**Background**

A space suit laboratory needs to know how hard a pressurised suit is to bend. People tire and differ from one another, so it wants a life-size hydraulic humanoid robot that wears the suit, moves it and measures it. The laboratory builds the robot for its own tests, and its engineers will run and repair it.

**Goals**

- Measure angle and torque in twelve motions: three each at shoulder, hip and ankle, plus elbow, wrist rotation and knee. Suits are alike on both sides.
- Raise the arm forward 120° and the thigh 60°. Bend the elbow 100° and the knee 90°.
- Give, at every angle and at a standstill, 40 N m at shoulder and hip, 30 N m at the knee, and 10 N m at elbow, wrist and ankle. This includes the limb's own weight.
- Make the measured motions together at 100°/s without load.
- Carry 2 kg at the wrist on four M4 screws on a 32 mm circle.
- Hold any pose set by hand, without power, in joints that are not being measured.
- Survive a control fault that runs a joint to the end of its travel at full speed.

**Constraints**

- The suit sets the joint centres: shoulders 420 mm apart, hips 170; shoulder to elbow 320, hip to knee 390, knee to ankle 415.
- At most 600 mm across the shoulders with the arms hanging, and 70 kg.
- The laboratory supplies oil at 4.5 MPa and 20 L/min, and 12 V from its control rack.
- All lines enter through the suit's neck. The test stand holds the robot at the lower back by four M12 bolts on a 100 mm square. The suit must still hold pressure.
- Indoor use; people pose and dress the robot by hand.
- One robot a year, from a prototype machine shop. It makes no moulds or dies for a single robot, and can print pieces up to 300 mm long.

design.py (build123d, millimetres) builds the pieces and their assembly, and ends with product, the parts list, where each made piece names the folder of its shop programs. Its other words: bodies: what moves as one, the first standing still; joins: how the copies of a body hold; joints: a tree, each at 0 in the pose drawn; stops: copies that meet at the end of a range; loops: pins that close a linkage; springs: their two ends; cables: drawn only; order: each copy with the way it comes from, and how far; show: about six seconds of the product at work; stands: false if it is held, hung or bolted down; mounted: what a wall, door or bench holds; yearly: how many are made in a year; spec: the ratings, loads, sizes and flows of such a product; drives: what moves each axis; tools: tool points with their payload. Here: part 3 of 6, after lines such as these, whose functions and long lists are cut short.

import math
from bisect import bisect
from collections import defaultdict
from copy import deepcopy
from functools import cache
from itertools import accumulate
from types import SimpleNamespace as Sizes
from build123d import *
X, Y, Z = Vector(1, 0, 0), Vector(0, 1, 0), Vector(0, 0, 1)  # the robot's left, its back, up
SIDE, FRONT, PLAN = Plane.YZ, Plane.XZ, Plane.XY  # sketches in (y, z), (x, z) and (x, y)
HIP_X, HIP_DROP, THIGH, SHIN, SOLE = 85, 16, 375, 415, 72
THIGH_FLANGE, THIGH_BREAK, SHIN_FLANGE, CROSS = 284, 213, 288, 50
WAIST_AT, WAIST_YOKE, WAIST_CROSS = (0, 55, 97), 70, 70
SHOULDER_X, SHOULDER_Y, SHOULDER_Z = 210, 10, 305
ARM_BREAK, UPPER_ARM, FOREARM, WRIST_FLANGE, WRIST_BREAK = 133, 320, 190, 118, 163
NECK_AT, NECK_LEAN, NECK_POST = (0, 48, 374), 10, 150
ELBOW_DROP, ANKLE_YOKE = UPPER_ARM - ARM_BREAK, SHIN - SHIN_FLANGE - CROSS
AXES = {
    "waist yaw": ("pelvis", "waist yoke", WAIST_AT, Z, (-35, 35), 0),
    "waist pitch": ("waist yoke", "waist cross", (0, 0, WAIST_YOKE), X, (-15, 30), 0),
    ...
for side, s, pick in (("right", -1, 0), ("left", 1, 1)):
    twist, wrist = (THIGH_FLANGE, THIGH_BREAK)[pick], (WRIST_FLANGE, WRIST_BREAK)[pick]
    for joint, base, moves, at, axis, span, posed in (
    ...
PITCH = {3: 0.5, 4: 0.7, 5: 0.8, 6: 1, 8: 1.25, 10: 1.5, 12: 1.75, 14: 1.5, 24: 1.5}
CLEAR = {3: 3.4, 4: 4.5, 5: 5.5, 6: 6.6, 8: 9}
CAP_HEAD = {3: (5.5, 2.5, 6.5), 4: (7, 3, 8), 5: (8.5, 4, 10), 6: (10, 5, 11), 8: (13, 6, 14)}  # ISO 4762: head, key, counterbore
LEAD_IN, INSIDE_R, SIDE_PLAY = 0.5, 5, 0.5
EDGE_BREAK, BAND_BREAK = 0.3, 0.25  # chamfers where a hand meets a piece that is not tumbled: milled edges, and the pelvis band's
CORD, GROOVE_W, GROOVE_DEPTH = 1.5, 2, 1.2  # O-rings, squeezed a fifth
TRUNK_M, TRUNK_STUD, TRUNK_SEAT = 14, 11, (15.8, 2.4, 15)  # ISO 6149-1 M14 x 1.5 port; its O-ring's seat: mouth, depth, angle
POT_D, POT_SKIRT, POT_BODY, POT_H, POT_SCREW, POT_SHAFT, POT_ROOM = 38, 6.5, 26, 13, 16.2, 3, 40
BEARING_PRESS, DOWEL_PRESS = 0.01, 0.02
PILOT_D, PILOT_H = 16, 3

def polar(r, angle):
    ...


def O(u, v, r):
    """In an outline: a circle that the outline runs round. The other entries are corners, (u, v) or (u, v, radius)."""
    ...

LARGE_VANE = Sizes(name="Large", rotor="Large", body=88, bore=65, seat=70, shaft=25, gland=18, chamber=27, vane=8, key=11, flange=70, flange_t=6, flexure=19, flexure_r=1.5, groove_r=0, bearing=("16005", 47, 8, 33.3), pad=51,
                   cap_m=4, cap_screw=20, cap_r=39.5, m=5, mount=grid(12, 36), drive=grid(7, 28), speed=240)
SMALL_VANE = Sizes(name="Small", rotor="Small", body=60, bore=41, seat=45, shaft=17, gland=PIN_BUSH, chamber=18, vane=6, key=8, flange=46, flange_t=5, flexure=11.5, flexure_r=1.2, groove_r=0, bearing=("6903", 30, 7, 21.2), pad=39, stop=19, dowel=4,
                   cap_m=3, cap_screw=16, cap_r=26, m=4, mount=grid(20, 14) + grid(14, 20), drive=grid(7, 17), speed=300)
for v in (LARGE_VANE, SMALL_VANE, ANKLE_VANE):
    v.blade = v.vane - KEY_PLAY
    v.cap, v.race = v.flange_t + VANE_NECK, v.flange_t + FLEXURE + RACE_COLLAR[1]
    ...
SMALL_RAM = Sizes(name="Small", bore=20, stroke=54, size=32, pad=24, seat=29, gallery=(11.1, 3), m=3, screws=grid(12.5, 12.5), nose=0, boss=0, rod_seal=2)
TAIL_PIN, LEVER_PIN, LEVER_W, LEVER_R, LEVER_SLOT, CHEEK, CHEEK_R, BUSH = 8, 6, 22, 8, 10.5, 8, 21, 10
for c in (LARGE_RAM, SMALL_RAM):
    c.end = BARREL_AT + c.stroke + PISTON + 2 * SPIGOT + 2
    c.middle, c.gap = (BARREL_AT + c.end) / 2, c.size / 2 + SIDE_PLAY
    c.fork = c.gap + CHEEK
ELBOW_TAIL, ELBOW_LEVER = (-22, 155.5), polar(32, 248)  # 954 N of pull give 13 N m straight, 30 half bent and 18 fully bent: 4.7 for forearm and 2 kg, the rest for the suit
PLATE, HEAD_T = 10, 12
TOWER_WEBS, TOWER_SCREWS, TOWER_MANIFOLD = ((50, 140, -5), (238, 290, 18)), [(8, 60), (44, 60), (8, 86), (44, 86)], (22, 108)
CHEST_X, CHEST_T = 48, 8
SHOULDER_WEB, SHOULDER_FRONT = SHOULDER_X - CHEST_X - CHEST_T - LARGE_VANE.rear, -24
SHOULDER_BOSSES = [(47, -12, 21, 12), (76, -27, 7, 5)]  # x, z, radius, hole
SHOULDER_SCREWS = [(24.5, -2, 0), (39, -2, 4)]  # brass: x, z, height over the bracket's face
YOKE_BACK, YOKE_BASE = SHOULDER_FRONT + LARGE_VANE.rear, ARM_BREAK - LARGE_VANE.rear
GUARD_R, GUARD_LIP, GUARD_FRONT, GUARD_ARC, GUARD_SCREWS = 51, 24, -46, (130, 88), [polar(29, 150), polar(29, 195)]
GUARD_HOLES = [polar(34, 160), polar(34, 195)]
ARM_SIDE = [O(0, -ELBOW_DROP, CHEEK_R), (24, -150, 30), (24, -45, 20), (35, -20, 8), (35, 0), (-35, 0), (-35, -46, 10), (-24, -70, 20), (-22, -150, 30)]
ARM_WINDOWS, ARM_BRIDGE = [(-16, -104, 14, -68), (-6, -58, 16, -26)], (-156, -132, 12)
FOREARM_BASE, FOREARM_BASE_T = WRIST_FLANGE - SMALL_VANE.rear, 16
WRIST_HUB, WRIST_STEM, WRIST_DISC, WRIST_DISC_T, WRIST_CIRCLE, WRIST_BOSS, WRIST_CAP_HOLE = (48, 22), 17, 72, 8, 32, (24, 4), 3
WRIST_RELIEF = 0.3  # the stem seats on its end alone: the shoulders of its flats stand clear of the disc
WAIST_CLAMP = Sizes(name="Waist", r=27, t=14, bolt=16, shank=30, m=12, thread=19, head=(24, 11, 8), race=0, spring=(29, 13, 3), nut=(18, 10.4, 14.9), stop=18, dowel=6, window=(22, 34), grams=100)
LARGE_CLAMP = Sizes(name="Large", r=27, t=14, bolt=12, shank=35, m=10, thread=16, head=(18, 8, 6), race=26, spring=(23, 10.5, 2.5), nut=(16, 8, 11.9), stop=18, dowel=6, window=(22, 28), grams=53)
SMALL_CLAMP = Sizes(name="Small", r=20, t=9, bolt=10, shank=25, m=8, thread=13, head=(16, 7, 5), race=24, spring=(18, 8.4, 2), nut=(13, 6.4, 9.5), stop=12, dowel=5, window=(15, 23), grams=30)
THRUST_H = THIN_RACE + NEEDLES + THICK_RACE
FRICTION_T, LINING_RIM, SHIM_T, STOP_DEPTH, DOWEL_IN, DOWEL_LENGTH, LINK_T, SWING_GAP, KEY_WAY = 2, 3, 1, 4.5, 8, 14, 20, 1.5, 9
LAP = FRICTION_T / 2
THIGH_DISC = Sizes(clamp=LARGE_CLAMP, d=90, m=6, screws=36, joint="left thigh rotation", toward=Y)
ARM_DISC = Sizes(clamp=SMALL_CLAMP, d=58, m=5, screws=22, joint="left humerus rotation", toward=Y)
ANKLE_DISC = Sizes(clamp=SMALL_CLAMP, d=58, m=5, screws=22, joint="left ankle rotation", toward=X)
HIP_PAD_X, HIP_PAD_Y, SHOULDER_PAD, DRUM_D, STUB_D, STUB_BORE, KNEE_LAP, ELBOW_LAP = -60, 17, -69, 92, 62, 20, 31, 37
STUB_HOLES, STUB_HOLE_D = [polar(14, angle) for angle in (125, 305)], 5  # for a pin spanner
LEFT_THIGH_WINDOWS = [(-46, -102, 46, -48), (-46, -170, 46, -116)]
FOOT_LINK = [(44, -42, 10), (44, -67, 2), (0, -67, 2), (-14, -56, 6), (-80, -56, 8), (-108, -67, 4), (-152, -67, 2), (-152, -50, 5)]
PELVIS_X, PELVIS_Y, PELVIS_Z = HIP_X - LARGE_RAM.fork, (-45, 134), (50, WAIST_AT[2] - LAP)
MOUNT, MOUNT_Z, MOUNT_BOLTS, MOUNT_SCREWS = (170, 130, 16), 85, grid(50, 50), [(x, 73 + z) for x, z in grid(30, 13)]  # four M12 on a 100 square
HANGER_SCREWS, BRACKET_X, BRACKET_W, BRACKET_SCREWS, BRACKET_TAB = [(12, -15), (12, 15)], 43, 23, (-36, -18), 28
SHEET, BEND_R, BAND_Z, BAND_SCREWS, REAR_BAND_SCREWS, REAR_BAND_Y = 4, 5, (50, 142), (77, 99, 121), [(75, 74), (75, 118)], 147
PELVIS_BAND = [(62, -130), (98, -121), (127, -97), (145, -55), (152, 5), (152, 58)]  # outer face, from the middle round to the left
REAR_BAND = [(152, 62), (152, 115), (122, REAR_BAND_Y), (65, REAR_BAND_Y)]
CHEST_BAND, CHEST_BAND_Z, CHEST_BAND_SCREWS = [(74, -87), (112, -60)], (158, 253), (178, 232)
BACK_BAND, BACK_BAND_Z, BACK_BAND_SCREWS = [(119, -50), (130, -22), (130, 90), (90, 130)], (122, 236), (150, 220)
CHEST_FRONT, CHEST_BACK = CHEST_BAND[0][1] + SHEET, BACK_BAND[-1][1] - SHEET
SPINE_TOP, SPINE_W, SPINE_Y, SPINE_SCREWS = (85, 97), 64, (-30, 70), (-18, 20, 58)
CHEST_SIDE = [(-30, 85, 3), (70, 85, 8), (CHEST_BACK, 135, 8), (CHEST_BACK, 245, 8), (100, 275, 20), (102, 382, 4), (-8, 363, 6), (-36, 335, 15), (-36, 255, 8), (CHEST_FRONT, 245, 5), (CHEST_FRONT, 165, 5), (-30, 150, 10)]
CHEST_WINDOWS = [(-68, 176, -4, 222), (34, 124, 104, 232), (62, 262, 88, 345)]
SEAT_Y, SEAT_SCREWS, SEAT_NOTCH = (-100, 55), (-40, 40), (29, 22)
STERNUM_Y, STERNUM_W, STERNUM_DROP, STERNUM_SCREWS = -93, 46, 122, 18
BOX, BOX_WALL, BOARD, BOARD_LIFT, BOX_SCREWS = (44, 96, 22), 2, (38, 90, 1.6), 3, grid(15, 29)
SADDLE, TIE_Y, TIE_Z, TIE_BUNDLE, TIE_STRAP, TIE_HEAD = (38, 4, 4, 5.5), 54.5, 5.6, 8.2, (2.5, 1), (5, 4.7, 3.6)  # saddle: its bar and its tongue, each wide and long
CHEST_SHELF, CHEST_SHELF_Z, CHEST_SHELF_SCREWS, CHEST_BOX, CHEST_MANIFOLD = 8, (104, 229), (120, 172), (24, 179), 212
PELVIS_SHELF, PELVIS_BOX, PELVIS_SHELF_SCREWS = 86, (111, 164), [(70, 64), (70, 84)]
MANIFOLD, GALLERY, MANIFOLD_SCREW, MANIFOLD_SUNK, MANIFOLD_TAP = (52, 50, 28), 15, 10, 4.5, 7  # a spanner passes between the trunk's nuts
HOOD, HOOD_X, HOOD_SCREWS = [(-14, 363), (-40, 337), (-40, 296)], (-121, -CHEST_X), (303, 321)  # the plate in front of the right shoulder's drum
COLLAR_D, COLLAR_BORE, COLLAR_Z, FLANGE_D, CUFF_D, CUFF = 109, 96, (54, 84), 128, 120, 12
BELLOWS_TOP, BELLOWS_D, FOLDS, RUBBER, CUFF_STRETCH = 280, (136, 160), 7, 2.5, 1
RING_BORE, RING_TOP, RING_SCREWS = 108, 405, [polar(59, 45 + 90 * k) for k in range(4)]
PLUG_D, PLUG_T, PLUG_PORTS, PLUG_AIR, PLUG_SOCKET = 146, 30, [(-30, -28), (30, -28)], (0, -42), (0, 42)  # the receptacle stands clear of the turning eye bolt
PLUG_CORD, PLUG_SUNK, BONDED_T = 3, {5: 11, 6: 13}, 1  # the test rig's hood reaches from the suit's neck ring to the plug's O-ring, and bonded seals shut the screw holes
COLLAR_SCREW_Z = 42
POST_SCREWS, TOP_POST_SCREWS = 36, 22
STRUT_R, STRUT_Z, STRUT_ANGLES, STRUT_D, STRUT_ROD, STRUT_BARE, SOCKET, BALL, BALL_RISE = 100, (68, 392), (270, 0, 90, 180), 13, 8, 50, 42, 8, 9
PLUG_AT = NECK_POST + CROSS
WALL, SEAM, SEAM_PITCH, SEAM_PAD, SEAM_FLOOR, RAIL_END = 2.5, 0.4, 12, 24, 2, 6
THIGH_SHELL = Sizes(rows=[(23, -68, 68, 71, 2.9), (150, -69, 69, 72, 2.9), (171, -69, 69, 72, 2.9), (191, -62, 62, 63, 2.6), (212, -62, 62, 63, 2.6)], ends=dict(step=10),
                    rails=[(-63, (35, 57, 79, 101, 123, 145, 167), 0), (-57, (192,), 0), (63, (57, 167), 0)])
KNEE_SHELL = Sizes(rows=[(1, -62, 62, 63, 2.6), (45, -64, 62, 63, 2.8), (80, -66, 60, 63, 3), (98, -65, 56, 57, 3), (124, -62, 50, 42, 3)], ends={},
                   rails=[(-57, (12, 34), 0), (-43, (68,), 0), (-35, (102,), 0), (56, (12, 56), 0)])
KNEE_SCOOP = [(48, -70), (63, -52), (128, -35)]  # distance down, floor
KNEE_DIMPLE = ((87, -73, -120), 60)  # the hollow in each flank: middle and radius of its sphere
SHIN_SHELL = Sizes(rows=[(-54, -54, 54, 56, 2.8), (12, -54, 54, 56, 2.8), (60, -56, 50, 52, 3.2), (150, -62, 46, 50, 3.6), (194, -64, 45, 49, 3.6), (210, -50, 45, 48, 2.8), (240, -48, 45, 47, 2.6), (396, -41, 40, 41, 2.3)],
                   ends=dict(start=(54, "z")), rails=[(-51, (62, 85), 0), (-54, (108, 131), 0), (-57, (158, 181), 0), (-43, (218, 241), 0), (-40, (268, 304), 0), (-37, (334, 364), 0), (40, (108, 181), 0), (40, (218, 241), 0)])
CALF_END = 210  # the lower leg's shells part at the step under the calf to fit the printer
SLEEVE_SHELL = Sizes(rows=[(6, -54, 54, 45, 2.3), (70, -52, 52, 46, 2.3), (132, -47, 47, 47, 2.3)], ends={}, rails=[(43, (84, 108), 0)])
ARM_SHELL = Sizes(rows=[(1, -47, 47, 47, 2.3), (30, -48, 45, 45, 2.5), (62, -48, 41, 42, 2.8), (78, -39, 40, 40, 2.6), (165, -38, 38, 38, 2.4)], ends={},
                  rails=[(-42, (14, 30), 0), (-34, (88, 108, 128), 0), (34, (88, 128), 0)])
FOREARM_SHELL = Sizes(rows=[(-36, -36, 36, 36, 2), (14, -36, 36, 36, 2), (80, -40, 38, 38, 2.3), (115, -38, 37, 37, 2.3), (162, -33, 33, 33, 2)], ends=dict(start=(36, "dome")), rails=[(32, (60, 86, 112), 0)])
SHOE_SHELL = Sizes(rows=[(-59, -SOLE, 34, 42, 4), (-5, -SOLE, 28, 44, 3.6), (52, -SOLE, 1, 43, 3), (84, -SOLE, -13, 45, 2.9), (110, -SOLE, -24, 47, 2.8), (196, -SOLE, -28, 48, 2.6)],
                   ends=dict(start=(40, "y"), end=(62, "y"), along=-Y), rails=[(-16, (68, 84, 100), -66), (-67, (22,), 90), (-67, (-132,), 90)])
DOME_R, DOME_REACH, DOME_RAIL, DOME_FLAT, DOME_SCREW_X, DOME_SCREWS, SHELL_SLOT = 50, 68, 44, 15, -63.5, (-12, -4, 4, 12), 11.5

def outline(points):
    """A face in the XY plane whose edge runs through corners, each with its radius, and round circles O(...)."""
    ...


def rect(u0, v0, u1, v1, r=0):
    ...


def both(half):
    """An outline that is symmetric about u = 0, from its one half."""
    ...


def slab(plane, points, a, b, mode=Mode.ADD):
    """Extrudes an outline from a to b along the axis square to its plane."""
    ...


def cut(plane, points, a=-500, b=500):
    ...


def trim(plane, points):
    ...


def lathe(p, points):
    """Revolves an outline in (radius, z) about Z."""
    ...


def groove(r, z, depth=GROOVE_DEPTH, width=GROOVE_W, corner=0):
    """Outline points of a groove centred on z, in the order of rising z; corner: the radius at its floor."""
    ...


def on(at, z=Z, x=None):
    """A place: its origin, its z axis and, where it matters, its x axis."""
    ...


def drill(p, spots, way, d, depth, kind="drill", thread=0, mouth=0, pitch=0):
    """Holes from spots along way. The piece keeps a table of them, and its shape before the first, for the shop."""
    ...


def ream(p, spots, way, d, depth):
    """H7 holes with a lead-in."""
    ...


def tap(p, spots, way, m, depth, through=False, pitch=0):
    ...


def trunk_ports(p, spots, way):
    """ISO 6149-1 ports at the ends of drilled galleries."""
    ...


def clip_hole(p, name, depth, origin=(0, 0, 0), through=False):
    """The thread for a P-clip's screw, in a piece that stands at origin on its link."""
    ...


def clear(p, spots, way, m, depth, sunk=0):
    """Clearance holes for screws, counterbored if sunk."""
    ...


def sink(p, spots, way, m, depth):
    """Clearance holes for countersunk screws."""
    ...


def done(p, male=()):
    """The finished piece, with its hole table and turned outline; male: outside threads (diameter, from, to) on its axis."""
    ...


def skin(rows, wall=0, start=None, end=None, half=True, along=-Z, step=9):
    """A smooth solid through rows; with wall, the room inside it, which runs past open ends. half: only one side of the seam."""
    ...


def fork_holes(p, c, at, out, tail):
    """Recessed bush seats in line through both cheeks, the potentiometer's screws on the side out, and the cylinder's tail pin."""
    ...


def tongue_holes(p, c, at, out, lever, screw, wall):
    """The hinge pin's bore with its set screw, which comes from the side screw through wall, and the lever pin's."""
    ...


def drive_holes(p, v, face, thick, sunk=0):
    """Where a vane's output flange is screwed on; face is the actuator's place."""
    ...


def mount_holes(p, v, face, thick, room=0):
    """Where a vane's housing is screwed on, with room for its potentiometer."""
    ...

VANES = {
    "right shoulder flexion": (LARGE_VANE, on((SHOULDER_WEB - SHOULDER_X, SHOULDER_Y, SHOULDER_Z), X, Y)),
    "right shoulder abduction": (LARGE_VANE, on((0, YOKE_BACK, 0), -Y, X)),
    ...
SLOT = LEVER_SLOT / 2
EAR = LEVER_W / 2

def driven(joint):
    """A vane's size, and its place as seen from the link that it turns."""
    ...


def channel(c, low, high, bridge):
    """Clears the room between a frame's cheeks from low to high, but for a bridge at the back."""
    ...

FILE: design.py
def make_shoulder_bracket():
    r, front, web = LARGE_VANE.body / 2, SHOULDER_FRONT - PLATE, SHOULDER_WEB - PLATE
    with BuildPart() as p:
        slab(FRONT, [O(0, 0, r), (45, -36, 30), (SHOULDER_WEB, -36), (SHOULDER_WEB, 36), (web - 6, 36, 3), (54, 18, 12)], front, 36)
        cut(PLAN, rect(-80, SHOULDER_FRONT, web, 80, 6.5))
        trim(SIDE, [(-60, -60), (-60, 60), (-20, 60), O(0, 0, 35.5), (-20, -60)])
        for x, z, boss, _ in SHOULDER_BOSSES:
            with Locations(on((x, front, z), -Y)):
                Cylinder(boss, 4, align=(Align.CENTER, Align.CENTER, Align.MIN))
        drill(p, [(SHOULDER_BOSSES[0][0], front - 4, SHOULDER_BOSSES[0][1])], Y, SHOULDER_BOSSES[0][3], PLATE + 4)
        drill(p, [(SHOULDER_BOSSES[1][0], front - 4, SHOULDER_BOSSES[1][1])], Y, SHOULDER_BOSSES[1][3], 8)
        drive_holes(p, *driven("right shoulder flexion"), PLATE)
        clear(p, [(x, front, z) for x, z in LARGE_VANE.mount], Y, LARGE_VANE.m, PLATE)
        drill(p, [(0, front, 0)], Y, POT_ROOM, PLATE, "flat")
        tap(p, [(x, front - high, z) for x, z, high in SHOULDER_SCREWS], Y, 3, 6)
    return done(p)


def make_arm_yoke():
    r, w, back = LARGE_VANE.body / 2, LARGE_VANE.flange / 2, YOKE_BACK + PLATE
    with BuildPart() as p:
        slab(PLAN, both([O(0, 0, r), (w + 1, back)]), -YOKE_BASE, w + 1)
        cut(SIDE, rect(-80, HEAD_T - YOKE_BASE, YOKE_BACK, 80, 6.5))
        trim(FRONT, both([O(0, 0, w), (w, HEAD_T - YOKE_BASE, 6.5), (60, HEAD_T - YOKE_BASE), (60, -YOKE_BASE)]))
        ream(p, [(0, back, 0)], -Y, PILOT_D, PLATE)
        clear(p, [(x, back, z) for x, z in LARGE_VANE.drive], -Y, LARGE_VANE.m, PLATE)
        drill(p, [(x, y, HEAD_T - YOKE_BASE + 4) for x, y in LARGE_VANE.mount], -Z, CAP_HEAD[5][2], 6, "flat")
        mount_holes(p, *VANES["right humerus rotation"], PLATE, HEAD_T - PLATE)
        tap(p, [(x, back, z) for x, z in GUARD_SCREWS], -Y, 3, PLATE, through=True)
    return done(p)


def make_shoulder_guard():
    back, (start, sweep) = YOKE_BACK + PLATE, GUARD_ARC
    wall = [(GUARD_LIP, back), (GUARD_R - WALL, back, 7.5), (GUARD_R - WALL, GUARD_FRONT + WALL, 11.5), (GUARD_LIP, GUARD_FRONT + WALL),
            (GUARD_LIP, GUARD_FRONT), (GUARD_R, GUARD_FRONT, 14), (GUARD_R, back + WALL, 10), (GUARD_LIP, back + WALL)]
    with BuildPart() as p:
        revolve(Rot(0, -start, 0) * outline(wall), Axis((0, 0, 0), -Y), sweep)
        clear(p, [(x, back, z) for x, z in GUARD_SCREWS], Y, 3, WALL)
        clear(p, [(x, GUARD_FRONT, z) for x, z in GUARD_HOLES], Y, 3, WALL)
    return done(p)


def make_upper_arm_frame():
    c, r = SMALL_RAM, LARGE_VANE.flange / 2
    with BuildPart() as p:
        slab(SIDE, ARM_SIDE, -r, r)
        trim(FRONT, both([(40, 0), (40, -HEAD_T), (c.fork, -HEAD_T), (c.fork, -250)]))
        trim(PLAN, rect(2 - r, -r, r - 2, r, 8))
        channel(c, -250, -HEAD_T, ARM_BRIDGE)
        for window in ARM_WINDOWS:
            cut(SIDE, rect(*window, 7))
        fork_holes(p, c, (0, 0, -ELBOW_DROP), -X, (0, *ELBOW_TAIL))
        drive_holes(p, *driven("right humerus rotation"), HEAD_T)
    return done(p)


def make_forearm_block():
    h, top = SMALL_RAM.size / 2, FOREARM_BASE_T - FOREARM_BASE
    with BuildPart() as p:
        with Locations((0, 0, -FOREARM_BASE)):
            Cylinder(SMALL_VANE.body / 2, 90, align=(Align.CENTER, Align.CENTER, Align.MIN))
        trim(SIDE, [O(0, 0, 13), O(*ELBOW_LEVER, LEVER_R), (-20, top, 6.5), (-40, top - 7), (-40, -70), (40, -70), (40, top), (20, top, 6.5), (13, -20, 20)])
        trim(FRONT, both([(h, 20), (h, -12), (EAR, -16, 6.5), (EAR, top, INSIDE_R), (40, top), (40, -70)]))
        cut(FRONT, rect(-SLOT, top, SLOT, 30, 4.5), -40, -2)
        cut(SIDE, rect(-4.5, -70, 4.5, POT_H - FOREARM_BASE))  # way for the potentiometer's lead
        tongue_holes(p, SMALL_RAM, (0, 0, 0), -X, (0, *ELBOW_LEVER), Y, 13)
        drill(p, [(0, 0, -FOREARM_BASE)], Z, POT_ROOM, 9, "flat")
        drill(p, [(0, 0, 9 - FOREARM_BASE)], Z, POT_BODY + 1, POT_H - 8.5, "flat")
        clear(p, [(y, x, top) for x, y in SMALL_VANE.mount[4:]], -Z, SMALL_VANE.m, FOREARM_BASE_T)
    return done(p)


def make_wrist_stem():
    (hub, high), r, end = WRIST_HUB, WRIST_STEM / 2, WRIST_FLANGE - FOREARM + WRIST_DISC_T
    with BuildPart() as p:
        lathe(p, [(0, end - 4), (r - LEAD_IN, end - 4), (r, end - 3.5), (r, -high - 2), (r + 2, -high), (hub / 2 - 1, -high), (hub / 2, 1 - high), (hub / 2, -LEAD_IN), (hub / 2 - LEAD_IN, 0), (0, 0)])
        for s in (-1, 1):
            cut(FRONT, rect(s * 6.5, end - 5, s * 12, end + WRIST_RELIEF))  # flats that drive the disc
        drive_holes(p, *driven("right wrist rotation"), high, sunk=12.5)
        tap(p, [(0, 0, end - 4)], Z, 5, 10)
    return done(p)


def make_wrist_disc():
    r, t, (boss, high) = WRIST_DISC / 2, WRIST_DISC_T, WRIST_BOSS
    with BuildPart() as p:
        lathe(p, [(0, -high), (boss / 2 - LEAD_IN, -high), (boss / 2, LEAD_IN - high), (boss / 2, 0), (r - LEAD_IN, 0), (r, LEAD_IN), (r, 5), (r - 10, t), (0, t)])
        cut(PLAN, rect(-6.55, -9.5, 6.55, 9.5, 3.5), t - 4, t)
        sink(p, [(0, 0, -high)], Z, 5, high + t - 4)
        tap(p, [(*polar(WRIST_CIRCLE / 2, 45 + 90 * k), t) for k in range(4)], -Z, 4, t, through=True)  # tool flange: four M4 on a 32 circle
    return done(p)


# ================================================================ posed joints: left limbs, waist and neck
def stop_slot(c, at, into, toward, joint, back=False, axis=None):
    """The arc in which the mate's dowel runs; its ends are the joint's stops. back: this piece is the one that moves."""
    axis, (low, high) = axis or AXES[joint][3], AXES[joint][4]
    play = math.degrees(0.2 / c.stop)
    face = Plane(Vector(at) + into * LAP, x_dir=toward, z_dir=axis * (-1 if back else 1))
    r, ends = c.dowel / 2 + 0.2, (low + play, high - play)
    arcs = [Edge.make_three_point_arc(*(polar(c.stop + e, a) for a in (ends[0], sum(ends) / 2, ends[1]))) for e in (-r, r)]
    arcs += [Edge.make_three_point_arc(polar(c.stop - r, a), Vector(polar(c.stop, a)) + Vector(polar(r, a + turn)), polar(c.stop + r, a)) for a, turn in zip(ends, (-90, 90))]
    extrude(face * Face(Wire(arcs)), STOP_DEPTH, dir=into, mode=Mode.SUBTRACT)


def pivot(p, c, at, into, dowel=None, blind=False):
    """The clamp bolt's bore, and the stop dowel's on the side dowel."""
    face = Vector(at) + into * LAP
    ream(p, [face], into, c.bolt, c.t)
    if dowel:
        ream(p, [face + dowel * c.stop], into, c.dowel - DOWEL_PRESS, DOWEL_IN + 0.5 if blind else c.t + 3)


def nut_window(c, way):
    """The opening in which a twist joint's nut is reached, on the side way of its face."""
    half, high = c.window
    return rect(-half, way * (LAP + c.t), half, way * (LAP + c.t + high), 4.5)


def seam_spots(shell):
    """The place of each seam screw on the link's edge, with z pointing out."""
    return [Rot(tilt, 0, 0) * on((s * SEAM_PITCH / 2, y, -z), Y * math.copysign(1, y)) for y, pairs, tilt in shell.rails for z in pairs for s in (-1, 1)]


def rail_edge(shell, side):
    """A link's front (-1) or back (1) edge, downward, with a flat under each run of seam screws."""
    return [(y, -z, 5) for y, pairs, _ in shell.rails if y * side > 0 for z in (pairs[0] - RAIL_END, pairs[-1] + RAIL_END)]


def rail_holes(p, shell):
    for rail in shell.rails:
        spots = seam_spots(Sizes(rails=[rail]))
        tap(p, [s.position for s in spots], -Plane(spots[0]).z_dir, 3, 7)


def notch_height(disc):
    return THRUST_H + disc.clamp.head[1] + 2.25


def disc_notch(disc, z):
    """Room for the thrust bearing and the clamp bolt's head in the end of the link that carries a twist disc."""
    half = disc.clamp.race / 2 + 1
    cut(SIDE, rect(-half, z - 10, half, z + notch_height(disc), 4.5))


def disc_holes(p, disc, z, window=None):
    """Screws of a twist disc, and the way for a key from the floor of the link's window down to the clamp bolt's head."""
    if window:
        drill(p, [(0, 0, roof := z + notch_height(disc))], Z, KEY_WAY, window - roof + 2)
    tap(p, [(0, y, z) for y in (-disc.screws, disc.screws)], Z, disc.m, 2 * disc.m + 4)


def twist_disc(disc):
    c = disc.clamp
    with BuildPart() as p:
        with Locations((0, 0, LAP)):
            Cylinder(disc.d / 2, c.t, align=(Align.CENTER, Align.CENTER, Align.MIN))
        stop_slot(c, (0, 0, 0), Z, disc.toward, disc.joint)
        pivot(p, c, (0, 0, 0), Z)
        clear(p, [(0, y, LAP) for y in (-disc.screws, disc.screws)], Z, disc.m, c.t, sunk=disc.m + 0.5)
    return done(p)


def friction_washer(c):
    with BuildPart() as p:
        Cylinder(c.r - LINING_RIM, FRICTION_T)
        drill(p, [(0, 0, LAP)], -Z, c.bolt + 0.4, FRICTION_T)
        drill(p, [(c.stop, 0, LAP)], -Z, c.dowel + 0.4, FRICTION_T)
    return done(p)


def cross_link(c, high, joint):
    """Two lugs at right angles: the lower turns about x at the origin, the upper about y."""
    step, back, flat = c.r + SWING_GAP, LAP + c.t, 4 if c.race else 9
    with BuildPart() as p:
        slab(FRONT, [O(0, high, c.r), (-c.r, step, 3), (LAP, step, 4.5), (LAP, -step), (back, -step), (back, step - 9, 8), (c.r, step + 2, 8)], -step, step)
        trim(SIDE, [O(0, 0, c.r), (c.r, high - step, 3), (-LAP, high - step, 4.5), (-LAP, high + step), (-back, high + step), (-back, high - step + flat, 8), (-c.r, high - step - 2, 8)])
        stop_slot(c, (0, 0, high), -Y, Z, joint)
        pivot(p, c, (0, 0, high), -Y)
        pivot(p, c, (0, 0, 0), X, Z)
    return done(p)


def make_hip_hanger():
    c, face, top = LARGE_CLAMP, HIP_X + HIP_PAD_X - LAP, PELVIS_Z[0]
    with BuildPart() as p:
        slab(SIDE, both([O(0, 0, c.r), (c.r, top)]), 0, face)
        cut(SIDE, rect(-40, -40, 40, 30), 0, face - c.t)
        stop_slot(c, (face + LAP, 0, 0), -X, -Y, "left hip flexion")
        pivot(p, c, (face + LAP, 0, 0), -X)
        tap(p, [(x, y, top) for x, y in HANGER_SCREWS], -Z, 8, 14)
    return done(p)


def make_left_hip_block():
    c, x, y = LARGE_CLAMP, HIP_PAD_X + LAP, HIP_PAD_Y + LAP
    with BuildPart() as p:
        slab(PLAN, [(x, -40), (x + c.t, -40), (x + c.t, y, INSIDE_R), (40, y), (40, y + c.t), (x, y + c.t, 8)], -60, 60)
        trim(SIDE, [O(0, 0, c.r), (y - 4, -46), (40, -46), (40, c.r)])
        trim(FRONT, [O(0, -HIP_DROP, c.r), (x + c.t + 2, c.r + 2), (x - 1, c.r + 2), (x - 1, -c.r - 2)])
        pivot(p, c, (HIP_PAD_X, 0, 0), X, -Y)
        pivot(p, c, (0, HIP_PAD_Y, -HIP_DROP), Y, Z)
    return done(p)


def make_left_thigh_link():
    c, h, face = LARGE_CLAMP, LINK_T / 2, HIP_PAD_Y - LAP
    top, end, edge = -c.r - SWING_GAP, LAP + c.t - THIGH_BREAK, THIGH_SHELL.rails[0][0]
    with BuildPart() as p:
        slab(SIDE, [(face, 40), (face - c.t, 40), (face - c.t, top, 8), (edge, top), (edge, -173, 5), (edge + 6, -181, 8), (edge + 6, end), (-edge - 8, end), (-edge, -173, 5), (-edge, top), (face, top, 4.5)], -c.r - 1, c.r + 1)
        trim(FRONT, both([O(0, 0, c.r), (h, top - 8, 6.5), (h, end)]))
        for window in LEFT_THIGH_WINDOWS:
            cut(SIDE, rect(*window, 12))
        disc_notch(THIGH_DISC, end)
        stop_slot(c, (0, HIP_PAD_Y, 0), -Y, Z, "left hip abduction", back=True)
        pivot(p, c, (0, HIP_PAD_Y, 0), -Y)
        disc_holes(p, THIGH_DISC, end, LEFT_THIGH_WINDOWS[-1][1])
        rail_holes(p, THIGH_SHELL)
    return done(p)


def upper_link(c, shell, drop, lap, neck, window):
    """A link that hangs from a twist joint and ends in the fixed lug of a knee or elbow."""
    front, back = rail_edge(shell, -1), rail_edge(shell, 1)
    with BuildPart() as p:
        slab(SIDE, [(front[0][0], -LAP), *front[1:], (-SMALL_CLAMP.r, neck[0] - drop, 8), O(0, -drop, SMALL_CLAMP.r), (SMALL_CLAMP.r, neck[1] - drop, 8), back[-1], (back[0][0], -LAP)], -LINK_T / 2, LINK_T / 2)
        cut(SIDE, rect(-60, -drop - 30, 60, lap - drop), -LINK_T, LAP)
        cut(SIDE, nut_window(c, -1))
        cut(SIDE, rect(*window, 9))
        pivot(p, c, (0, 0, 0), -Z, Y)
        pivot(p, SMALL_CLAMP, (0, 0, -drop), X, Z)
        rail_holes(p, shell)
    return done(p)


def make_left_knee_link():
    return upper_link(LARGE_CLAMP, KNEE_SHELL, THIGH - THIGH_BREAK, KNEE_LAP, (30, 62), (-28, -84, 18, -54))


def make_left_upper_arm_link():
    return upper_link(SMALL_CLAMP, ARM_SHELL, ELBOW_DROP, ELBOW_LAP, (ELBOW_LAP, 30), (-19, -126, 19, -46))


def lower_link(joint, shell, disc, end, lap, edge, windows):
    """A link that starts with the moving lug of a knee or elbow and carries a twist disc at its end."""
    with BuildPart() as p:
        slab(SIDE, [O(0, 0, SMALL_CLAMP.r), *edge], -LINK_T / 2, LINK_T / 2)
        cut(SIDE, rect(-60, -lap, 60, 30), -LAP, LINK_T)
        for window in windows:
            cut(SIDE, rect(*window, 9))
        disc_notch(disc, end)
        stop_slot(SMALL_CLAMP, (0, 0, 0), -X, Z, joint, back=True)
        pivot(p, SMALL_CLAMP, (0, 0, 0), -X)
        disc_holes(p, disc, end, windows[-1][1])
        rail_holes(p, shell)
    return done(p)


def make_left_shin_link():
    end = LAP + SMALL_CLAMP.t - SHIN_FLANGE
    above = Sizes(rails=[rail for rail in SHIN_SHELL.rails if rail not in SHIN_SHELL.rails[4:6]])
    return lower_link("left knee", above, ANKLE_DISC, end, KNEE_LAP, [*rail_edge(above, -1), (-29, -258, 8), (-29, end), (29, end), *rail_edge(above, 1)[::-1]], [(-36, -150, 20, -76), (-28, -250, 24, -166)])

def make_seam_strip():
    """Joins the shin shells below the end of their link."""
    lower = Sizes(rails=SHIN_SHELL.rails[4:6])
    edge = rail_edge(lower, -1)
    with BuildPart() as p:
        slab(SIDE, [edge[0][:2], *edge[1:-1], edge[-1][:2], (-31, edge[-1][1]), (-31, edge[0][1])], -LINK_T / 2, LINK_T / 2)
        for spot in seam_spots(lower):
            tap(p, [spot.position], Y, 3, -31 - spot.position.Y, through=True)
    return done(p)


def make_left_forearm_link():
    end = LAP + SMALL_CLAMP.t - WRIST_BREAK
    return lower_link("left elbow", FOREARM_SHELL, ARM_DISC, end, ELBOW_LAP, [(6, -44, 6.5), (-SMALL_CLAMP.r, -64, 8), (-SMALL_CLAMP.r, -112, 20), (-28, -130, 8), (-28, end), (28, end), *rail_edge(FOREARM_SHELL, 1)[::-1]], [(-9, -122, 18, -72)])


def make_ankle_yoke():
    c = SMALL_CLAMP
    with BuildPart() as p:
        slab(FRONT, both([O(0, -ANKLE_YOKE, c.r), (c.r + 3, -LAP)]), -LINK_T / 2, LINK_T / 2)
        cut(FRONT, rect(-40, -120, 40, c.r + SWING_GAP - ANKLE_YOKE), -LINK_T, LAP)
        cut(FRONT, nut_window(c, -1))
        pivot(p, c, (0, 0, 0), -Z, X)
        pivot(p, c, (0, 0, -ANKLE_YOKE), Y, Z)
    return done(p)


def make_left_foot_link():
    c, (y, pairs, tilt) = SMALL_CLAMP, SHOE_SHELL.rails[0]
    instep = [Vector(0, y, -z).rotate(Axis.X, tilt) for z in (pairs[-1] + 2 * RAIL_END, pairs[0] - 2 * RAIL_END)]
    with BuildPart() as p:
        slab(SIDE, [O(0, 0, c.r), *FOOT_LINK, *((at.Y, at.Z, 8) for at in instep), (-26, -6, 8)], -LINK_T / 2, LINK_T / 2)
        cut(SIDE, rect(-38, -c.r - SWING_GAP, 70, 40, 6.5), -LAP, LINK_T)
        stop_slot(c, (0, 0, 0), -X, Z, "left ankle flexion", back=True)
        pivot(p, c, (0, 0, 0), -X)
        rail_holes(p, SHOE_SHELL)
    return done(p)


def make_shoulder_drum():
    """Its axis is z, from the chest's side outward."""
    c, r, end = SMALL_CLAMP, DRUM_D / 2, SHOULDER_X + SHOULDER_PAD - LAP - CHEST_X - CHEST_T
    with BuildPart() as p:
        lathe(p, [(31, 0), (r - 1, 0), (r, 1), (r, end - 2), (r - 2, end), (0, end), (0, end - c.t), (30, end - c.t), (30, 1)])
        stop_slot(c, (0, 0, end + LAP), -Z, Y, "left shoulder flexion", axis=-Z)
        pivot(p, c, (0, 0, end + LAP), -Z)
        tap(p, [(x, y, 0) for x, y in LARGE_VANE.mount], Z, LARGE_VANE.m, 14)
    return done(p)


def make_left_shoulder_block():
    c, face = SMALL_CLAMP, SHOULDER_PAD + LAP
    with BuildPart() as p:
        slab(FRONT, [O(0, 0, c.r), (face, c.r + 2), (face, -c.r - 2)], -DOME_RAIL, DOME_RAIL)
        trim(SIDE, both([(25, -30), (DOME_RAIL, -DOME_FLAT), (DOME_RAIL, DOME_FLAT), (25, 30)]))
        for s in (-1, 1):
            cut(PLAN, rect(face + 12, s * LINK_T / 2, 60, s * 70, 6.5))
        cut(FRONT, rect(-c.r - SWING_GAP, -40, 40, 40), -LINK_T, LAP)
        cut(FRONT, [(SHOULDER_PAD + v, u, r) for u, v, r in nut_window(c, 1)])
        pivot(p, c, (SHOULDER_PAD, 0, 0), X, Z)
        pivot(p, c, (0, 0, 0), Y, -X)
        for s in (-1, 1):
            tap(p, [(DOME_SCREW_X, s * DOME_RAIL, z) for z in DOME_SCREWS], Y * -s, 3, 7)
    return done(p)


def make_left_arm_head():
    c, h, end = SMALL_CLAMP, LINK_T / 2, LAP + SMALL_CLAMP.t - ARM_BREAK
    with BuildPart() as p:
        slab(SIDE, [(-LAP, 30), (-h, 30), (-h, -70, 20), (-29, -100, 10), (-29, end), (34, end), *rail_edge(SLEEVE_SHELL, 1)[::-1], (h, -56, 10), (h, -c.r - 3), (-LAP, -c.r - 3, 4.5)], -c.r - 1, c.r + 1)
        trim(FRONT, both([O(0, 0, c.r), (h, -46, 10), (h, end)]))
        disc_notch(ARM_DISC, end)
        cut(SIDE, rect(-KEY_WAY / 2, end, KEY_WAY / 2, end + 46, 4.4))  # a key reaches the bolt's head from the side
        stop_slot(c, (0, 0, 0), -Y, -X, "left shoulder abduction", back=True)
        pivot(p, c, (0, 0, 0), -Y)
        disc_holes(p, ARM_DISC, end)
        rail_holes(p, SLEEVE_SHELL)
    return done(p)


def make_waist_yoke():
    c = WAIST_CLAMP
    with BuildPart() as p:
        slab(SIDE, both([O(0, WAIST_YOKE, c.r), (38, 30, 20), (38, LAP)]), -c.t - LAP, c.t + LAP)
        cut(SIDE, rect(-60, WAIST_YOKE - c.r - SWING_GAP, 60, 120), -LAP, 30)
        cut(SIDE, nut_window(c, 1))
        stop_slot(c, (0, 0, WAIST_YOKE), -X, Z, "waist pitch")
        pivot(p, c, (0, 0, WAIST_YOKE), -X)
        pivot(p, c, (0, 0, 0), Z, Y)
    return done(p)


def make_spine():
    c, (under, top), (front, back), h = WAIST_CLAMP, SPINE_TOP, SPINE_Y, LAP + WAIST_CLAMP.t
    with BuildPart() as p:
        slab(FRONT, both([O(0, 0, c.r), (SPINE_W / 2, 34, 20), (SPINE_W / 2, under, 6.5), (CHEST_X, under), (CHEST_X, top)]), front, back)
        trim(SIDE, [(LAP, -40), (h, -40), (h, under - 30, 30), (back - 15, under, 10), (back + 1, under), (back + 1, top), (front - 1, top), (front - 1, under), (-h, under, 8), (-h, c.r + SWING_GAP), (LAP, c.r + SWING_GAP)])
        pivot(p, c, (0, 0, 0), Y, Z)
        for s in (-1, 1):
            tap(p, [(s * CHEST_X, y, (under + top) / 2) for y in SPINE_SCREWS], X * -s, 5, 14)
    return done(p)


def make_neck_post():
    c, floor = SMALL_CLAMP, LAP + LARGE_CLAMP.t
    with BuildPart() as p:
        slab(SIDE, both([O(0, NECK_POST, c.r), (c.r, 85, 30), (43, 42, 10), (43, floor)]), -LINK_T / 2, LINK_T / 2)
        cut(SIDE, rect(-40, NECK_POST - c.r - SWING_GAP, 40, 300), -LAP, LINK_T)
        cut(SIDE, rect(-24, 0, 24, floor + 20, 7))
        stop_slot(c, (0, 0, NECK_POST), -X, Z, "neck pitch")
        pivot(p, c, (0, 0, NECK_POST), -X)
        tap(p, [(0, y, floor) for y in (-POST_SCREWS, POST_SCREWS)], Z, 6, 15)
    return done(p)


def make_plug_post():
    c, top = SMALL_CLAMP, RING_TOP - PLUG_AT
    with BuildPart() as p:
        slab(FRONT, both([O(0, 0, c.r), (c.r, top - 50, 30), (29, top - 25, 10), (29, top)]), -LINK_T / 2, LINK_T / 2)
        cut(FRONT, rect(-40, -40, 40, c.r + SWING_GAP), -LINK_T, LAP)
        pivot(p, c, (0, 0, 0), Y, Z)
        tap(p, [(x, 0, top) for x in (-TOP_POST_SCREWS, TOP_POST_SCREWS)], -Z, 6, 14)
    return done(p)


def make_wrist_stub():
    c, r, tip = SMALL_CLAMP, STUB_D / 2, WRIST_BREAK - FOREARM
    with BuildPart() as p:
        lathe(p, [(0, -LAP), (r - 1, -LAP), (r, -LAP - 1), (r, tip, 14), (STUB_BORE / 2 + 1, tip), (STUB_BORE / 2, tip + 1), (STUB_BORE / 2, -LAP - c.t), (0, -LAP - c.t)])
        pivot(p, c, (0, 0, 0), -Z, Y, blind=True)
        drill(p, [(x, y, tip) for x, y in STUB_HOLES], Z, STUB_HOLE_D, STUB_HOLE_D)
    return done(p)


# ================================================================ pelvis, chest and neck
NECK_SEAT = Pos(NECK_AT) * Rot(NECK_LEAN, 0, 0)  # on the chest
SEAT_MIDDLE = -LAP - LARGE_CLAMP.t / 2
SIDE_SCREWS = ([(y, sum(SPINE_TOP) / 2) for y in SPINE_SCREWS] + [(CHEST_SHELF + PLATE / 2, z) for z in CHEST_SHELF_SCREWS]
               + [tuple((NECK_SEAT * Pos(0, y, z)).position)[1:] for y, z in (*((y, SEAT_MIDDLE) for y in SEAT_SCREWS), (STERNUM_Y, -STERNUM_DROP))])


def make_pelvis_block():
    (front, back), (low, top), c = PELVIS_Y, PELVIS_Z, WAIST_CLAMP
    with BuildPart() as p:
        slab(PLAN, rect(-PELVIS_X, front, PELVIS_X, back, 3), low, top)
        cut(PLAN, rect(-32, 32, 32, back - 26, 10), low, top - c.t)
        stop_slot(c, WAIST_AT, -Z, Y, "waist yaw")
        pivot(p, c, WAIST_AT, -Z)
        clear(p, [(x, y, top) for x, y in HANGER_SCREWS], -Z, 8, top - low, sunk=28)
        tap(p, [(-PELVIS_X, y, z) for y, z in TOWER_SCREWS], X, 8, 14)
        tap(p, [(x, back, z) for x, z in MOUNT_SCREWS], -Y, 8, 15)
        tap(p, [(s * BRACKET_X, y, top) for s in (-1, 1) for y in BRACKET_SCREWS], -Z, 6, 12)
        tap(p, [(PELVIS_X, y, z) for y, z in PELVIS_SHELF_SCREWS], -X, 5, 12)
    return done(p)


def make_mount_plate():
    (w, h, t), y = MOUNT, PELVIS_Y[1]
    with BuildPart() as p:
        slab(FRONT, rect(-w / 2, MOUNT_Z - h / 2, w / 2, MOUNT_Z + h / 2, 8), y, y + t)
        for s in (-1, 1):
            cut(PLAN, rect(s * (REAR_BAND[-1][0] - 1), REAR_BAND_Y - SHEET, s * w, y + t))  # the rear bands lie under the mounting face
        tap(p, [(x, y + t, MOUNT_Z + z) for x, z in MOUNT_BOLTS], -Y, 12, t, through=True)
        ream(p, [(0, y + t, MOUNT_Z + z) for z in (-50, 50)], -Y, 10, t)
        clear(p, [(x, y + t, z) for x, z in MOUNT_SCREWS], -Y, 8, t, sunk=9)
        tap(p, [(s * x, REAR_BAND_Y - SHEET, z) for s in (-1, 1) for x, z in REAR_BAND_SCREWS], -Y, 4, REAR_BAND_Y - SHEET - y, through=True)
    return done(p)


def make_band_bracket():
    front, top = PELVIS_BAND[0][1] + SHEET, PELVIS_Z[1]
    with BuildPart() as p:
        slab(SIDE, [(front, BRACKET_TAB), (front + 4, BRACKET_TAB), (front + 14, 62, 10), (front + 14, top, 8), (-8, top), (-8, top + PLATE), (front + 14, top + PLATE, 8), (front + 14, 136, 4), (front, 136)], -BRACKET_W / 2, BRACKET_W / 2)
        clear(p, [(0, y, top + PLATE) for y in BRACKET_SCREWS], -Z, 6, PLATE)
        tap(p, [(0, front, z) for z in BAND_SCREWS], Y, 4, 9.5)
        drill(p, [(0, front, BRACKET_TAB + z) for z in (6, 16)], Y, 3.3, 10)
        clip_hole(p, "belly clip", PLATE, (BRACKET_X, 0, 0), through=True)
    return done(p)


def band(corners, low, high):
    """A strip of sheet whose outer face runs anticlockwise through corners, bent at each."""
    spots = [Vector(c) for c in corners]
    ins = [Z.cross(b - a).normalized() for a, b in zip(spots, spots[1:])]
    inner = [at + (a + b) * (SHEET / (1 + a.dot(b))) for at, a, b in zip(spots, ins[:1] + ins, ins + ins[-1:])]
    faces = [[(at.X, at.Y, r)[: 3 if 0 < k < len(row) - 1 else 2] for k, at in enumerate(row)] for row, r in ((spots, BEND_R + SHEET), (inner[::-1], BEND_R))]
    slab(PLAN, faces[0] + faces[1], low, high)


def across(half):
    """A band's corners from the right end through the middle to the left."""
    return [(-x, y) for x, y in half[::-1]] + half


def make_pelvis_band():
    with BuildPart() as p:
        band(across(PELVIS_BAND), *BAND_Z)
        chamfer(p.edges().filter_by(Plane.XY) + p.edges().filter_by(Axis.Z).group_by(Axis.Y)[-1], BAND_BREAK)
        sink(p, [(s * BRACKET_X, PELVIS_BAND[0][1], z) for s in (-1, 1) for z in BAND_SCREWS], Y, 4, SHEET)
    return done(p)


def make_rear_band():
    with BuildPart() as p:
        band(REAR_BAND, *BAND_Z)
        sink(p, [(x, REAR_BAND_Y, z) for x, z in REAR_BAND_SCREWS], -Y, 4, SHEET)
    return done(p)


def make_chest_plate():
    with BuildPart() as p:
        band(across(CHEST_BAND), *CHEST_BAND_Z)
        sink(p, [(s * (CHEST_X + CHEST_T / 2), CHEST_BAND[0][1], z) for s in (-1, 1) for z in CHEST_BAND_SCREWS], Y, 3, SHEET)
    return done(p)


def make_back_plate():
    with BuildPart() as p:
        band(both(BACK_BAND), *BACK_BAND_Z)
        sink(p, [(s * (CHEST_X + CHEST_T / 2), BACK_BAND[-1][1], z) for s in (-1, 1) for z in BACK_BAND_SCREWS], -Y, 3, SHEET)
    return done(p)


def make_shoulder_hood():
    """Its x, y and z are the chest's y, z and x."""
    with BuildPart() as p:
        band(HOOD, *HOOD_X)
        clear(p, [(HOOD[-1][0], z, -CHEST_X - CHEST_T / 2) for z in HOOD_SCREWS], X, 3, SHEET)
    return done(p)


def make_chest_side():
    h = CHEST_T / 2
    with BuildPart() as p:
        slab(SIDE, CHEST_SIDE, -h, h)
        for window in CHEST_WINDOWS:
            cut(SIDE, rect(*window, 10))
        drill(p, [(h, y, z) for y, z in SIDE_SCREWS] + [(h, SHOULDER_Y + y, SHOULDER_Z + z) for y, z in LARGE_VANE.mount], -X, 5.8, CHEST_T)  # ISO 273 coarse, M5
        drill(p, [(h, SHOULDER_Y, SHOULDER_Z)], -X, POT_ROOM, CHEST_T, "flat")
        tap(p, [(0, CHEST_FRONT, z) for z in CHEST_BAND_SCREWS] + [(0, HOOD[-1][0] + SHEET, z) for z in HOOD_SCREWS], Y, 3, 7)
        tap(p, [(0, CHEST_BACK, z) for z in BACK_BAND_SCREWS], -Y, 3, 7)
    return done(p)


def make_chest_shelf():
    with BuildPart() as p:
        slab(FRONT, rect(-CHEST_X, CHEST_SHELF_Z[0], CHEST_X, CHEST_SHELF_Z[1]), CHEST_SHELF, CHEST_SHELF + PLATE)
        for s in (-1, 1):
            tap(p, [(s * CHEST_X, CHEST_SHELF + PLATE / 2, z) for z in CHEST_SHELF_SCREWS], X * -s, 5, 14)
            tap(p, [(s * CHEST_BOX[0] + x, CHEST_SHELF, CHEST_BOX[1] + z) for x, z in BOX_SCREWS], Y, 3, PLATE, through=True)
        tap(p, [(0, CHEST_SHELF, CHEST_MANIFOLD + z) for z in (-MANIFOLD_SCREW, MANIFOLD_SCREW)], Y, 4, PLATE, through=True)
    return done(p)


def make_pelvis_shelf():
    (x, z), y, foot = PELVIS_BOX, PELVIS_SHELF, PELVIS_X + PLATE
    left, right, top = x - BOX[0] / 2, x + BOX[0] / 2, z + BOX[1] / 2
    with BuildPart() as p:
        slab(FRONT, [(PELVIS_X, 55), (left, 55, 8), (right, 112, 8), (right, top, 3), (left, top, 3), (left, 93, 8), (PELVIS_X, 93)], y - 26, y + PLATE)
        cut(FRONT, rect(foot, 0, 200, 300), 0, y)
        clear(p, [(PELVIS_X, u, v) for u, v in PELVIS_SHELF_SCREWS], X, 5, PLATE)
        tap(p, [(x + u, y + PLATE, z + v) for u, v in BOX_SCREWS], -Y, 3, PLATE, through=True)
    return done(p)


def make_neck_seat():
    c, (inner, half) = LARGE_CLAMP, SEAT_NOTCH
    with BuildPart() as p:
        slab(PLAN, rect(-CHEST_X, SEAT_Y[0], CHEST_X, SEAT_Y[1], 5), -LAP - c.t, -LAP)
        for s in (-1, 1):
            cut(PLAN, rect(s * inner, -half, s * 70, half, 8))  # way for hoses and loom
        stop_slot(c, (0, 0, 0), -Z, Y, "neck yaw")
        pivot(p, c, (0, 0, 0), -Z)
        clear(p, [(x, STERNUM_Y, -LAP) for x in (-STERNUM_SCREWS, STERNUM_SCREWS)], -Z, 4, c.t, sunk=6)
        for s in (-1, 1):
            tap(p, [(s * CHEST_X, y, SEAT_MIDDLE) for y in SEAT_SCREWS], X * -s, 5, 14)
    return done(p)


def make_sternum():
    w, top, bar = STERNUM_W / 2, -LAP - LARGE_CLAMP.t, 8 - STERNUM_DROP
    with BuildPart() as p:
        slab(FRONT, both([(w, top), (w, bar, 7), (CHEST_X, bar), (CHEST_X, bar - 16)]), STERNUM_Y - PLATE / 2, STERNUM_Y + PLATE / 2)
        cut(FRONT, rect(10 - w, top - 36, w - 10, 0, INSIDE_R))
        cut(FRONT, rect(10 - w, bar, w - 10, top - 44, INSIDE_R), STERNUM_Y - PLATE, STERNUM_Y + 2)
        tap(p, [(x, STERNUM_Y, top) for x in (-STERNUM_SCREWS, STERNUM_SCREWS)], -Z, 4, 10)
        for s in (-1, 1):
            tap(p, [(s * CHEST_X, STERNUM_Y, -STERNUM_DROP)], X * -s, 5, 14)
    return done(p)


def make_board():
    with BuildPart() as p:
        slab(PLAN, rect(-BOARD[0] / 2, -BOARD[1] / 2, BOARD[0] / 2, BOARD[1] / 2), 0, BOARD[2])
        drill(p, [(x, y, 0) for x, y in BOX_SCREWS], Z, 3.2, BOARD[2])
    return done(p)


def make_board_cover():
    w, h, top, (bar, deep, tongue, long) = BOX[0] / 2, BOX[1] / 2, BOX[2], SADDLE
    with BuildPart() as p:
        slab(PLAN, rect(-w, -h, w, h, 3), 0, top)
        fillet(p.edges().group_by(Axis.Z)[-1], 1.5)
        cut(PLAN, rect(BOX_WALL - w, BOX_WALL - h, w - BOX_WALL, h - BOX_WALL, 1), 0, top - BOX_WALL)
        with Locations([(x, y, BOARD_LIFT + BOARD[2]) for x, y in BOX_SCREWS]):
            Cylinder(4, top - BOARD_LIFT - BOARD[2] - 1, align=(Align.CENTER, Align.CENTER, Align.MIN))
        cut(FRONT, rect(-15, -5, 15, top - 8, 3))  # way for the plugs, at both ends
        for s in (-1, 1):  # each loom is tied to a tongue, which takes the pull off its plug
            slab(PLAN, rect(-bar / 2, s * h, bar / 2, s * (h + deep)), 0, BOARD_LIFT + BOARD[2])
            slab(PLAN, rect(-tongue / 2, s * h, tongue / 2, s * (h + deep + long)), BOX_WALL, BOARD_LIFT + BOARD[2])
        clear(p, [(x, y, top) for x, y in BOX_SCREWS], -Z, 3, top, sunk=1.5)
    return done(p)


def strut_holes(p, z, wall, r=FLANGE_D / 2):
    for angle in STRUT_ANGLES:
        out = Vector(polar(1, angle))
        drill(p, [out * r + Z * z], -out, 14, 1, "flat")
        tap(p, [out * (r - 1) + Z * z], -out, 6, wall, through=True)


def make_neck_collar():
    c, (step, top), r, bore = LARGE_CLAMP, COLLAR_Z, COLLAR_D / 2, COLLAR_BORE / 2
    with BuildPart() as p:
        lathe(p, [(0, LAP), (r - 1, LAP), (r, LAP + 1), (r, step), (FLANGE_D / 2 - 1, step), (FLANGE_D / 2, step + 1), (FLANGE_D / 2, top), (CUFF_D / 2, top), (CUFF_D / 2, top + CUFF - 1), (CUFF_D / 2 - 1, top + CUFF),
                  (bore + 1, top + CUFF), (bore, top + CUFF - 1), (bore, LAP + c.t), (0, LAP + c.t)])
        with BuildSketch():  # arcs in which hoses and loom stand while the neck turns
            with PolarLocations(0, 2):
                SlotArc(Edge.make_circle(38, start_angle=-54, end_angle=54), 18)
        extrude(amount=2 * c.t, mode=Mode.SUBTRACT)
        pivot(p, c, (0, 0, 0), Z, Y)
        clear(p, [(0, y, LAP) for y in (-POST_SCREWS, POST_SCREWS)], Z, 6, c.t, sunk=6.5)
        strut_holes(p, STRUT_Z[0], FLANGE_D / 2 - bore)
        strut_holes(p, COLLAR_SCREW_Z, r - bore, r)  # a screw under each strut
    return done(p)


def make_neck_ring():
    r, bore, low = FLANGE_D / 2, RING_BORE / 2, BELLOWS_TOP - CUFF
    with BuildPart() as p:
        lathe(p, [(bore + 1, low), (CUFF_D / 2 - 1, low), (CUFF_D / 2, low + 1), (CUFF_D / 2, BELLOWS_TOP), (r, BELLOWS_TOP), (r, RING_TOP - LEAD_IN), (r - LEAD_IN, RING_TOP), (bore, RING_TOP), (bore, low + 1)])
        tap(p, [(x, y, RING_TOP) for x, y in RING_SCREWS], -Z, 5, 12)
        strut_holes(p, STRUT_Z[1], r - bore)
    return done(p)


def make_neck_plug():
    r, top = PLUG_D / 2, RING_TOP + PLUG_T
    ports = [(x, y, top) for x, y in (*PLUG_PORTS, PLUG_AIR)]
    with BuildPart() as p:
        lathe(p, [(0, RING_TOP), (r - 2, RING_TOP), (r, RING_TOP + 2), *groove(r, top - PLUG_T / 2, 2 * GROOVE_DEPTH, 2 * GROOVE_W), (r, top - 6), (r - 6, top), (0, top)])
        tap(p, [(0, 0, top)], -Z, 12, 23)
        drill(p, ports, -Z, TRUNK_M - PITCH[TRUNK_M], PLUG_T)
        trunk_ports(p, ports, -Z)
        trunk_ports(p, [(x, y, RING_TOP) for x, y in PLUG_PORTS], Z)
        tap(p, [(*PLUG_SOCKET, top)], -Z, 24, PLUG_T, through=True)
        clear(p, [(x, y, top) for x, y in RING_SCREWS], -Z, 5, PLUG_T, sunk=PLUG_SUNK[5])
        clear(p, [(x, 0, top) for x in (-TOP_POST_SCREWS, TOP_POST_SCREWS)], -Z, 6, PLUG_T, sunk=PLUG_SUNK[6])
    return done(p)


def make_strut_post():
    length = STRUT_R - BALL_RISE - FLANGE_D / 2 + 1
    with BuildPart() as p:
        lathe(p, [(0, -9), (2.3, -9), (3, -8.3), (3, -2), (2.3, -2), (2.3, 0), (5.5, 0), (6, LEAD_IN), (6, length - LEAD_IN), (5.5, length), (0, length)])
        for s in (-1, 1):
            cut(FRONT, rect(s * 5, length - 8, s * 8, length))  # spanner flats
        tap(p, [(0, 0, length)], -Z, 6, 10)
    return done(p, male=[(6, -9, -2)])


def bellows_wall(inside):
    """The outer or the inner face of the bellows as (radius, z, corner radius), upward."""
    low, (root, crest) = COLLAR_Z[1], (d / 2 for d in BELLOWS_D)
    first, last, cuff = low + CUFF + 3, BELLOWS_TOP - CUFF - 3, (CUFF_D - CUFF_STRETCH + RUBBER) / 2
    middle = [Vector(cuff, low), *(Vector(crest + 1 if k % 2 else root - 2 if 0 < k < 2 * FOLDS else cuff, first + k * (last - first) / (2 * FOLDS)) for k in range(2 * FOLDS + 1)), Vector(cuff, BELLOWS_TOP)]
    outs, shift = [(b - a).normalized().cross(Z) for a, b in zip(middle, middle[1:])], RUBBER / 2 * (-1 if inside else 1)
    face = [at + (a + b) * (shift / (1 + a.dot(b))) for at, a, b in zip(middle, outs[:1] + outs, outs + outs[-1:])]
    return [(at.X, at.Y, 3 + shift * (-1) ** k)[: 3 if 0 < k < len(face) - 1 else 2] for k, at in enumerate(face)]


def make_bellows():
    with BuildPart() as p:
        lathe(p, bellows_wall(False) + bellows_wall(True)[::-1])
    return done(p)


# ================================================================ shells
def hollow(p, shell, half=True, dents=(), room_dents=()):
    """A skin with its room, a flat pad inside under each run of seam screws, and their seats."""
    pads = [Rot(tilt, 0, 0) * Solid.make_box(SEAM_PAD, 30, pairs[-1] - pairs[0] + 2 * RAIL_END - 2, Plane((-SEAM_PAD / 2, y if y > 0 else y - 30, 1 - pairs[-1] - RAIL_END))) for y, pairs, tilt in shell.rails]
    seat = Solid.revolve(FRONT * outline([(0, -1), (CLEAR[3] / 2, -1), (CLEAR[3] / 2, SEAM_FLOOR), (3.2, SEAM_FLOOR), (3.2, 14), (0, 14)]), 360, Axis.Z)
    room = skin(shell.rows, WALL, half=half, **shell.ends).cut(*pads, *room_dents)
    add(skin(shell.rows, half=half, **shell.ends))
    if dents:
        add(dents, mode=Mode.SUBTRACT)
    add(room, mode=Mode.SUBTRACT)
    add([at * seat for at in seam_spots(shell)], mode=Mode.SUBTRACT)


def lower_leg(calf):
    """The lower leg's skin with the seam screws above or below the step under the calf."""
    return Sizes(rows=SHIN_SHELL.rows, ends=SHIN_SHELL.ends, rails=[rail for rail in SHIN_SHELL.rails if (rail[1][0] < CALF_END) == calf])


def other_half(shell):
    with BuildPart() as p:
        add(shell.solid())
        mirror(about=SIDE, mode=Mode.REPLACE)
    return p.part


@cache
def make_outer_thigh_shell():
    with BuildPart() as p:
        hollow(p, THIGH_SHELL)
    return p.part


def knee_scoop(wall):
    """The faceted hollow over the knee cap."""
    return Solid.make_loft([Wire.make_polygon([(x, floor + 1.3 * wall - y, wall - z) for x, y in both([(13 + wall / 2, 0), (62 + wall / 2, 36)])]) for z, floor in KNEE_SCOOP], ruled=True)


def knee_dimple(wall):
    middle, r = KNEE_DIMPLE
    return Pos(middle) * Solid.make_sphere(r + wall)


@cache
def make_outer_knee_shell():
    knee, r, bent = THIGH_BREAK - THIGH, SHIN_SHELL.ends["start"][0] + 3, AXES["left knee"][4][1]
    with BuildPart() as p:
        hollow(p, KNEE_SHELL, dents=[knee_scoop(0), knee_dimple(0)], room_dents=[knee_scoop(WALL), knee_dimple(WALL)])
        calf = Vector(polar(100, bent - 90))
        cut(SIDE, [O(0, knee, r), O(calf.X, knee + calf.Y, r)])  # room for the shin's crown, and for the calf at full bend
    return p.part
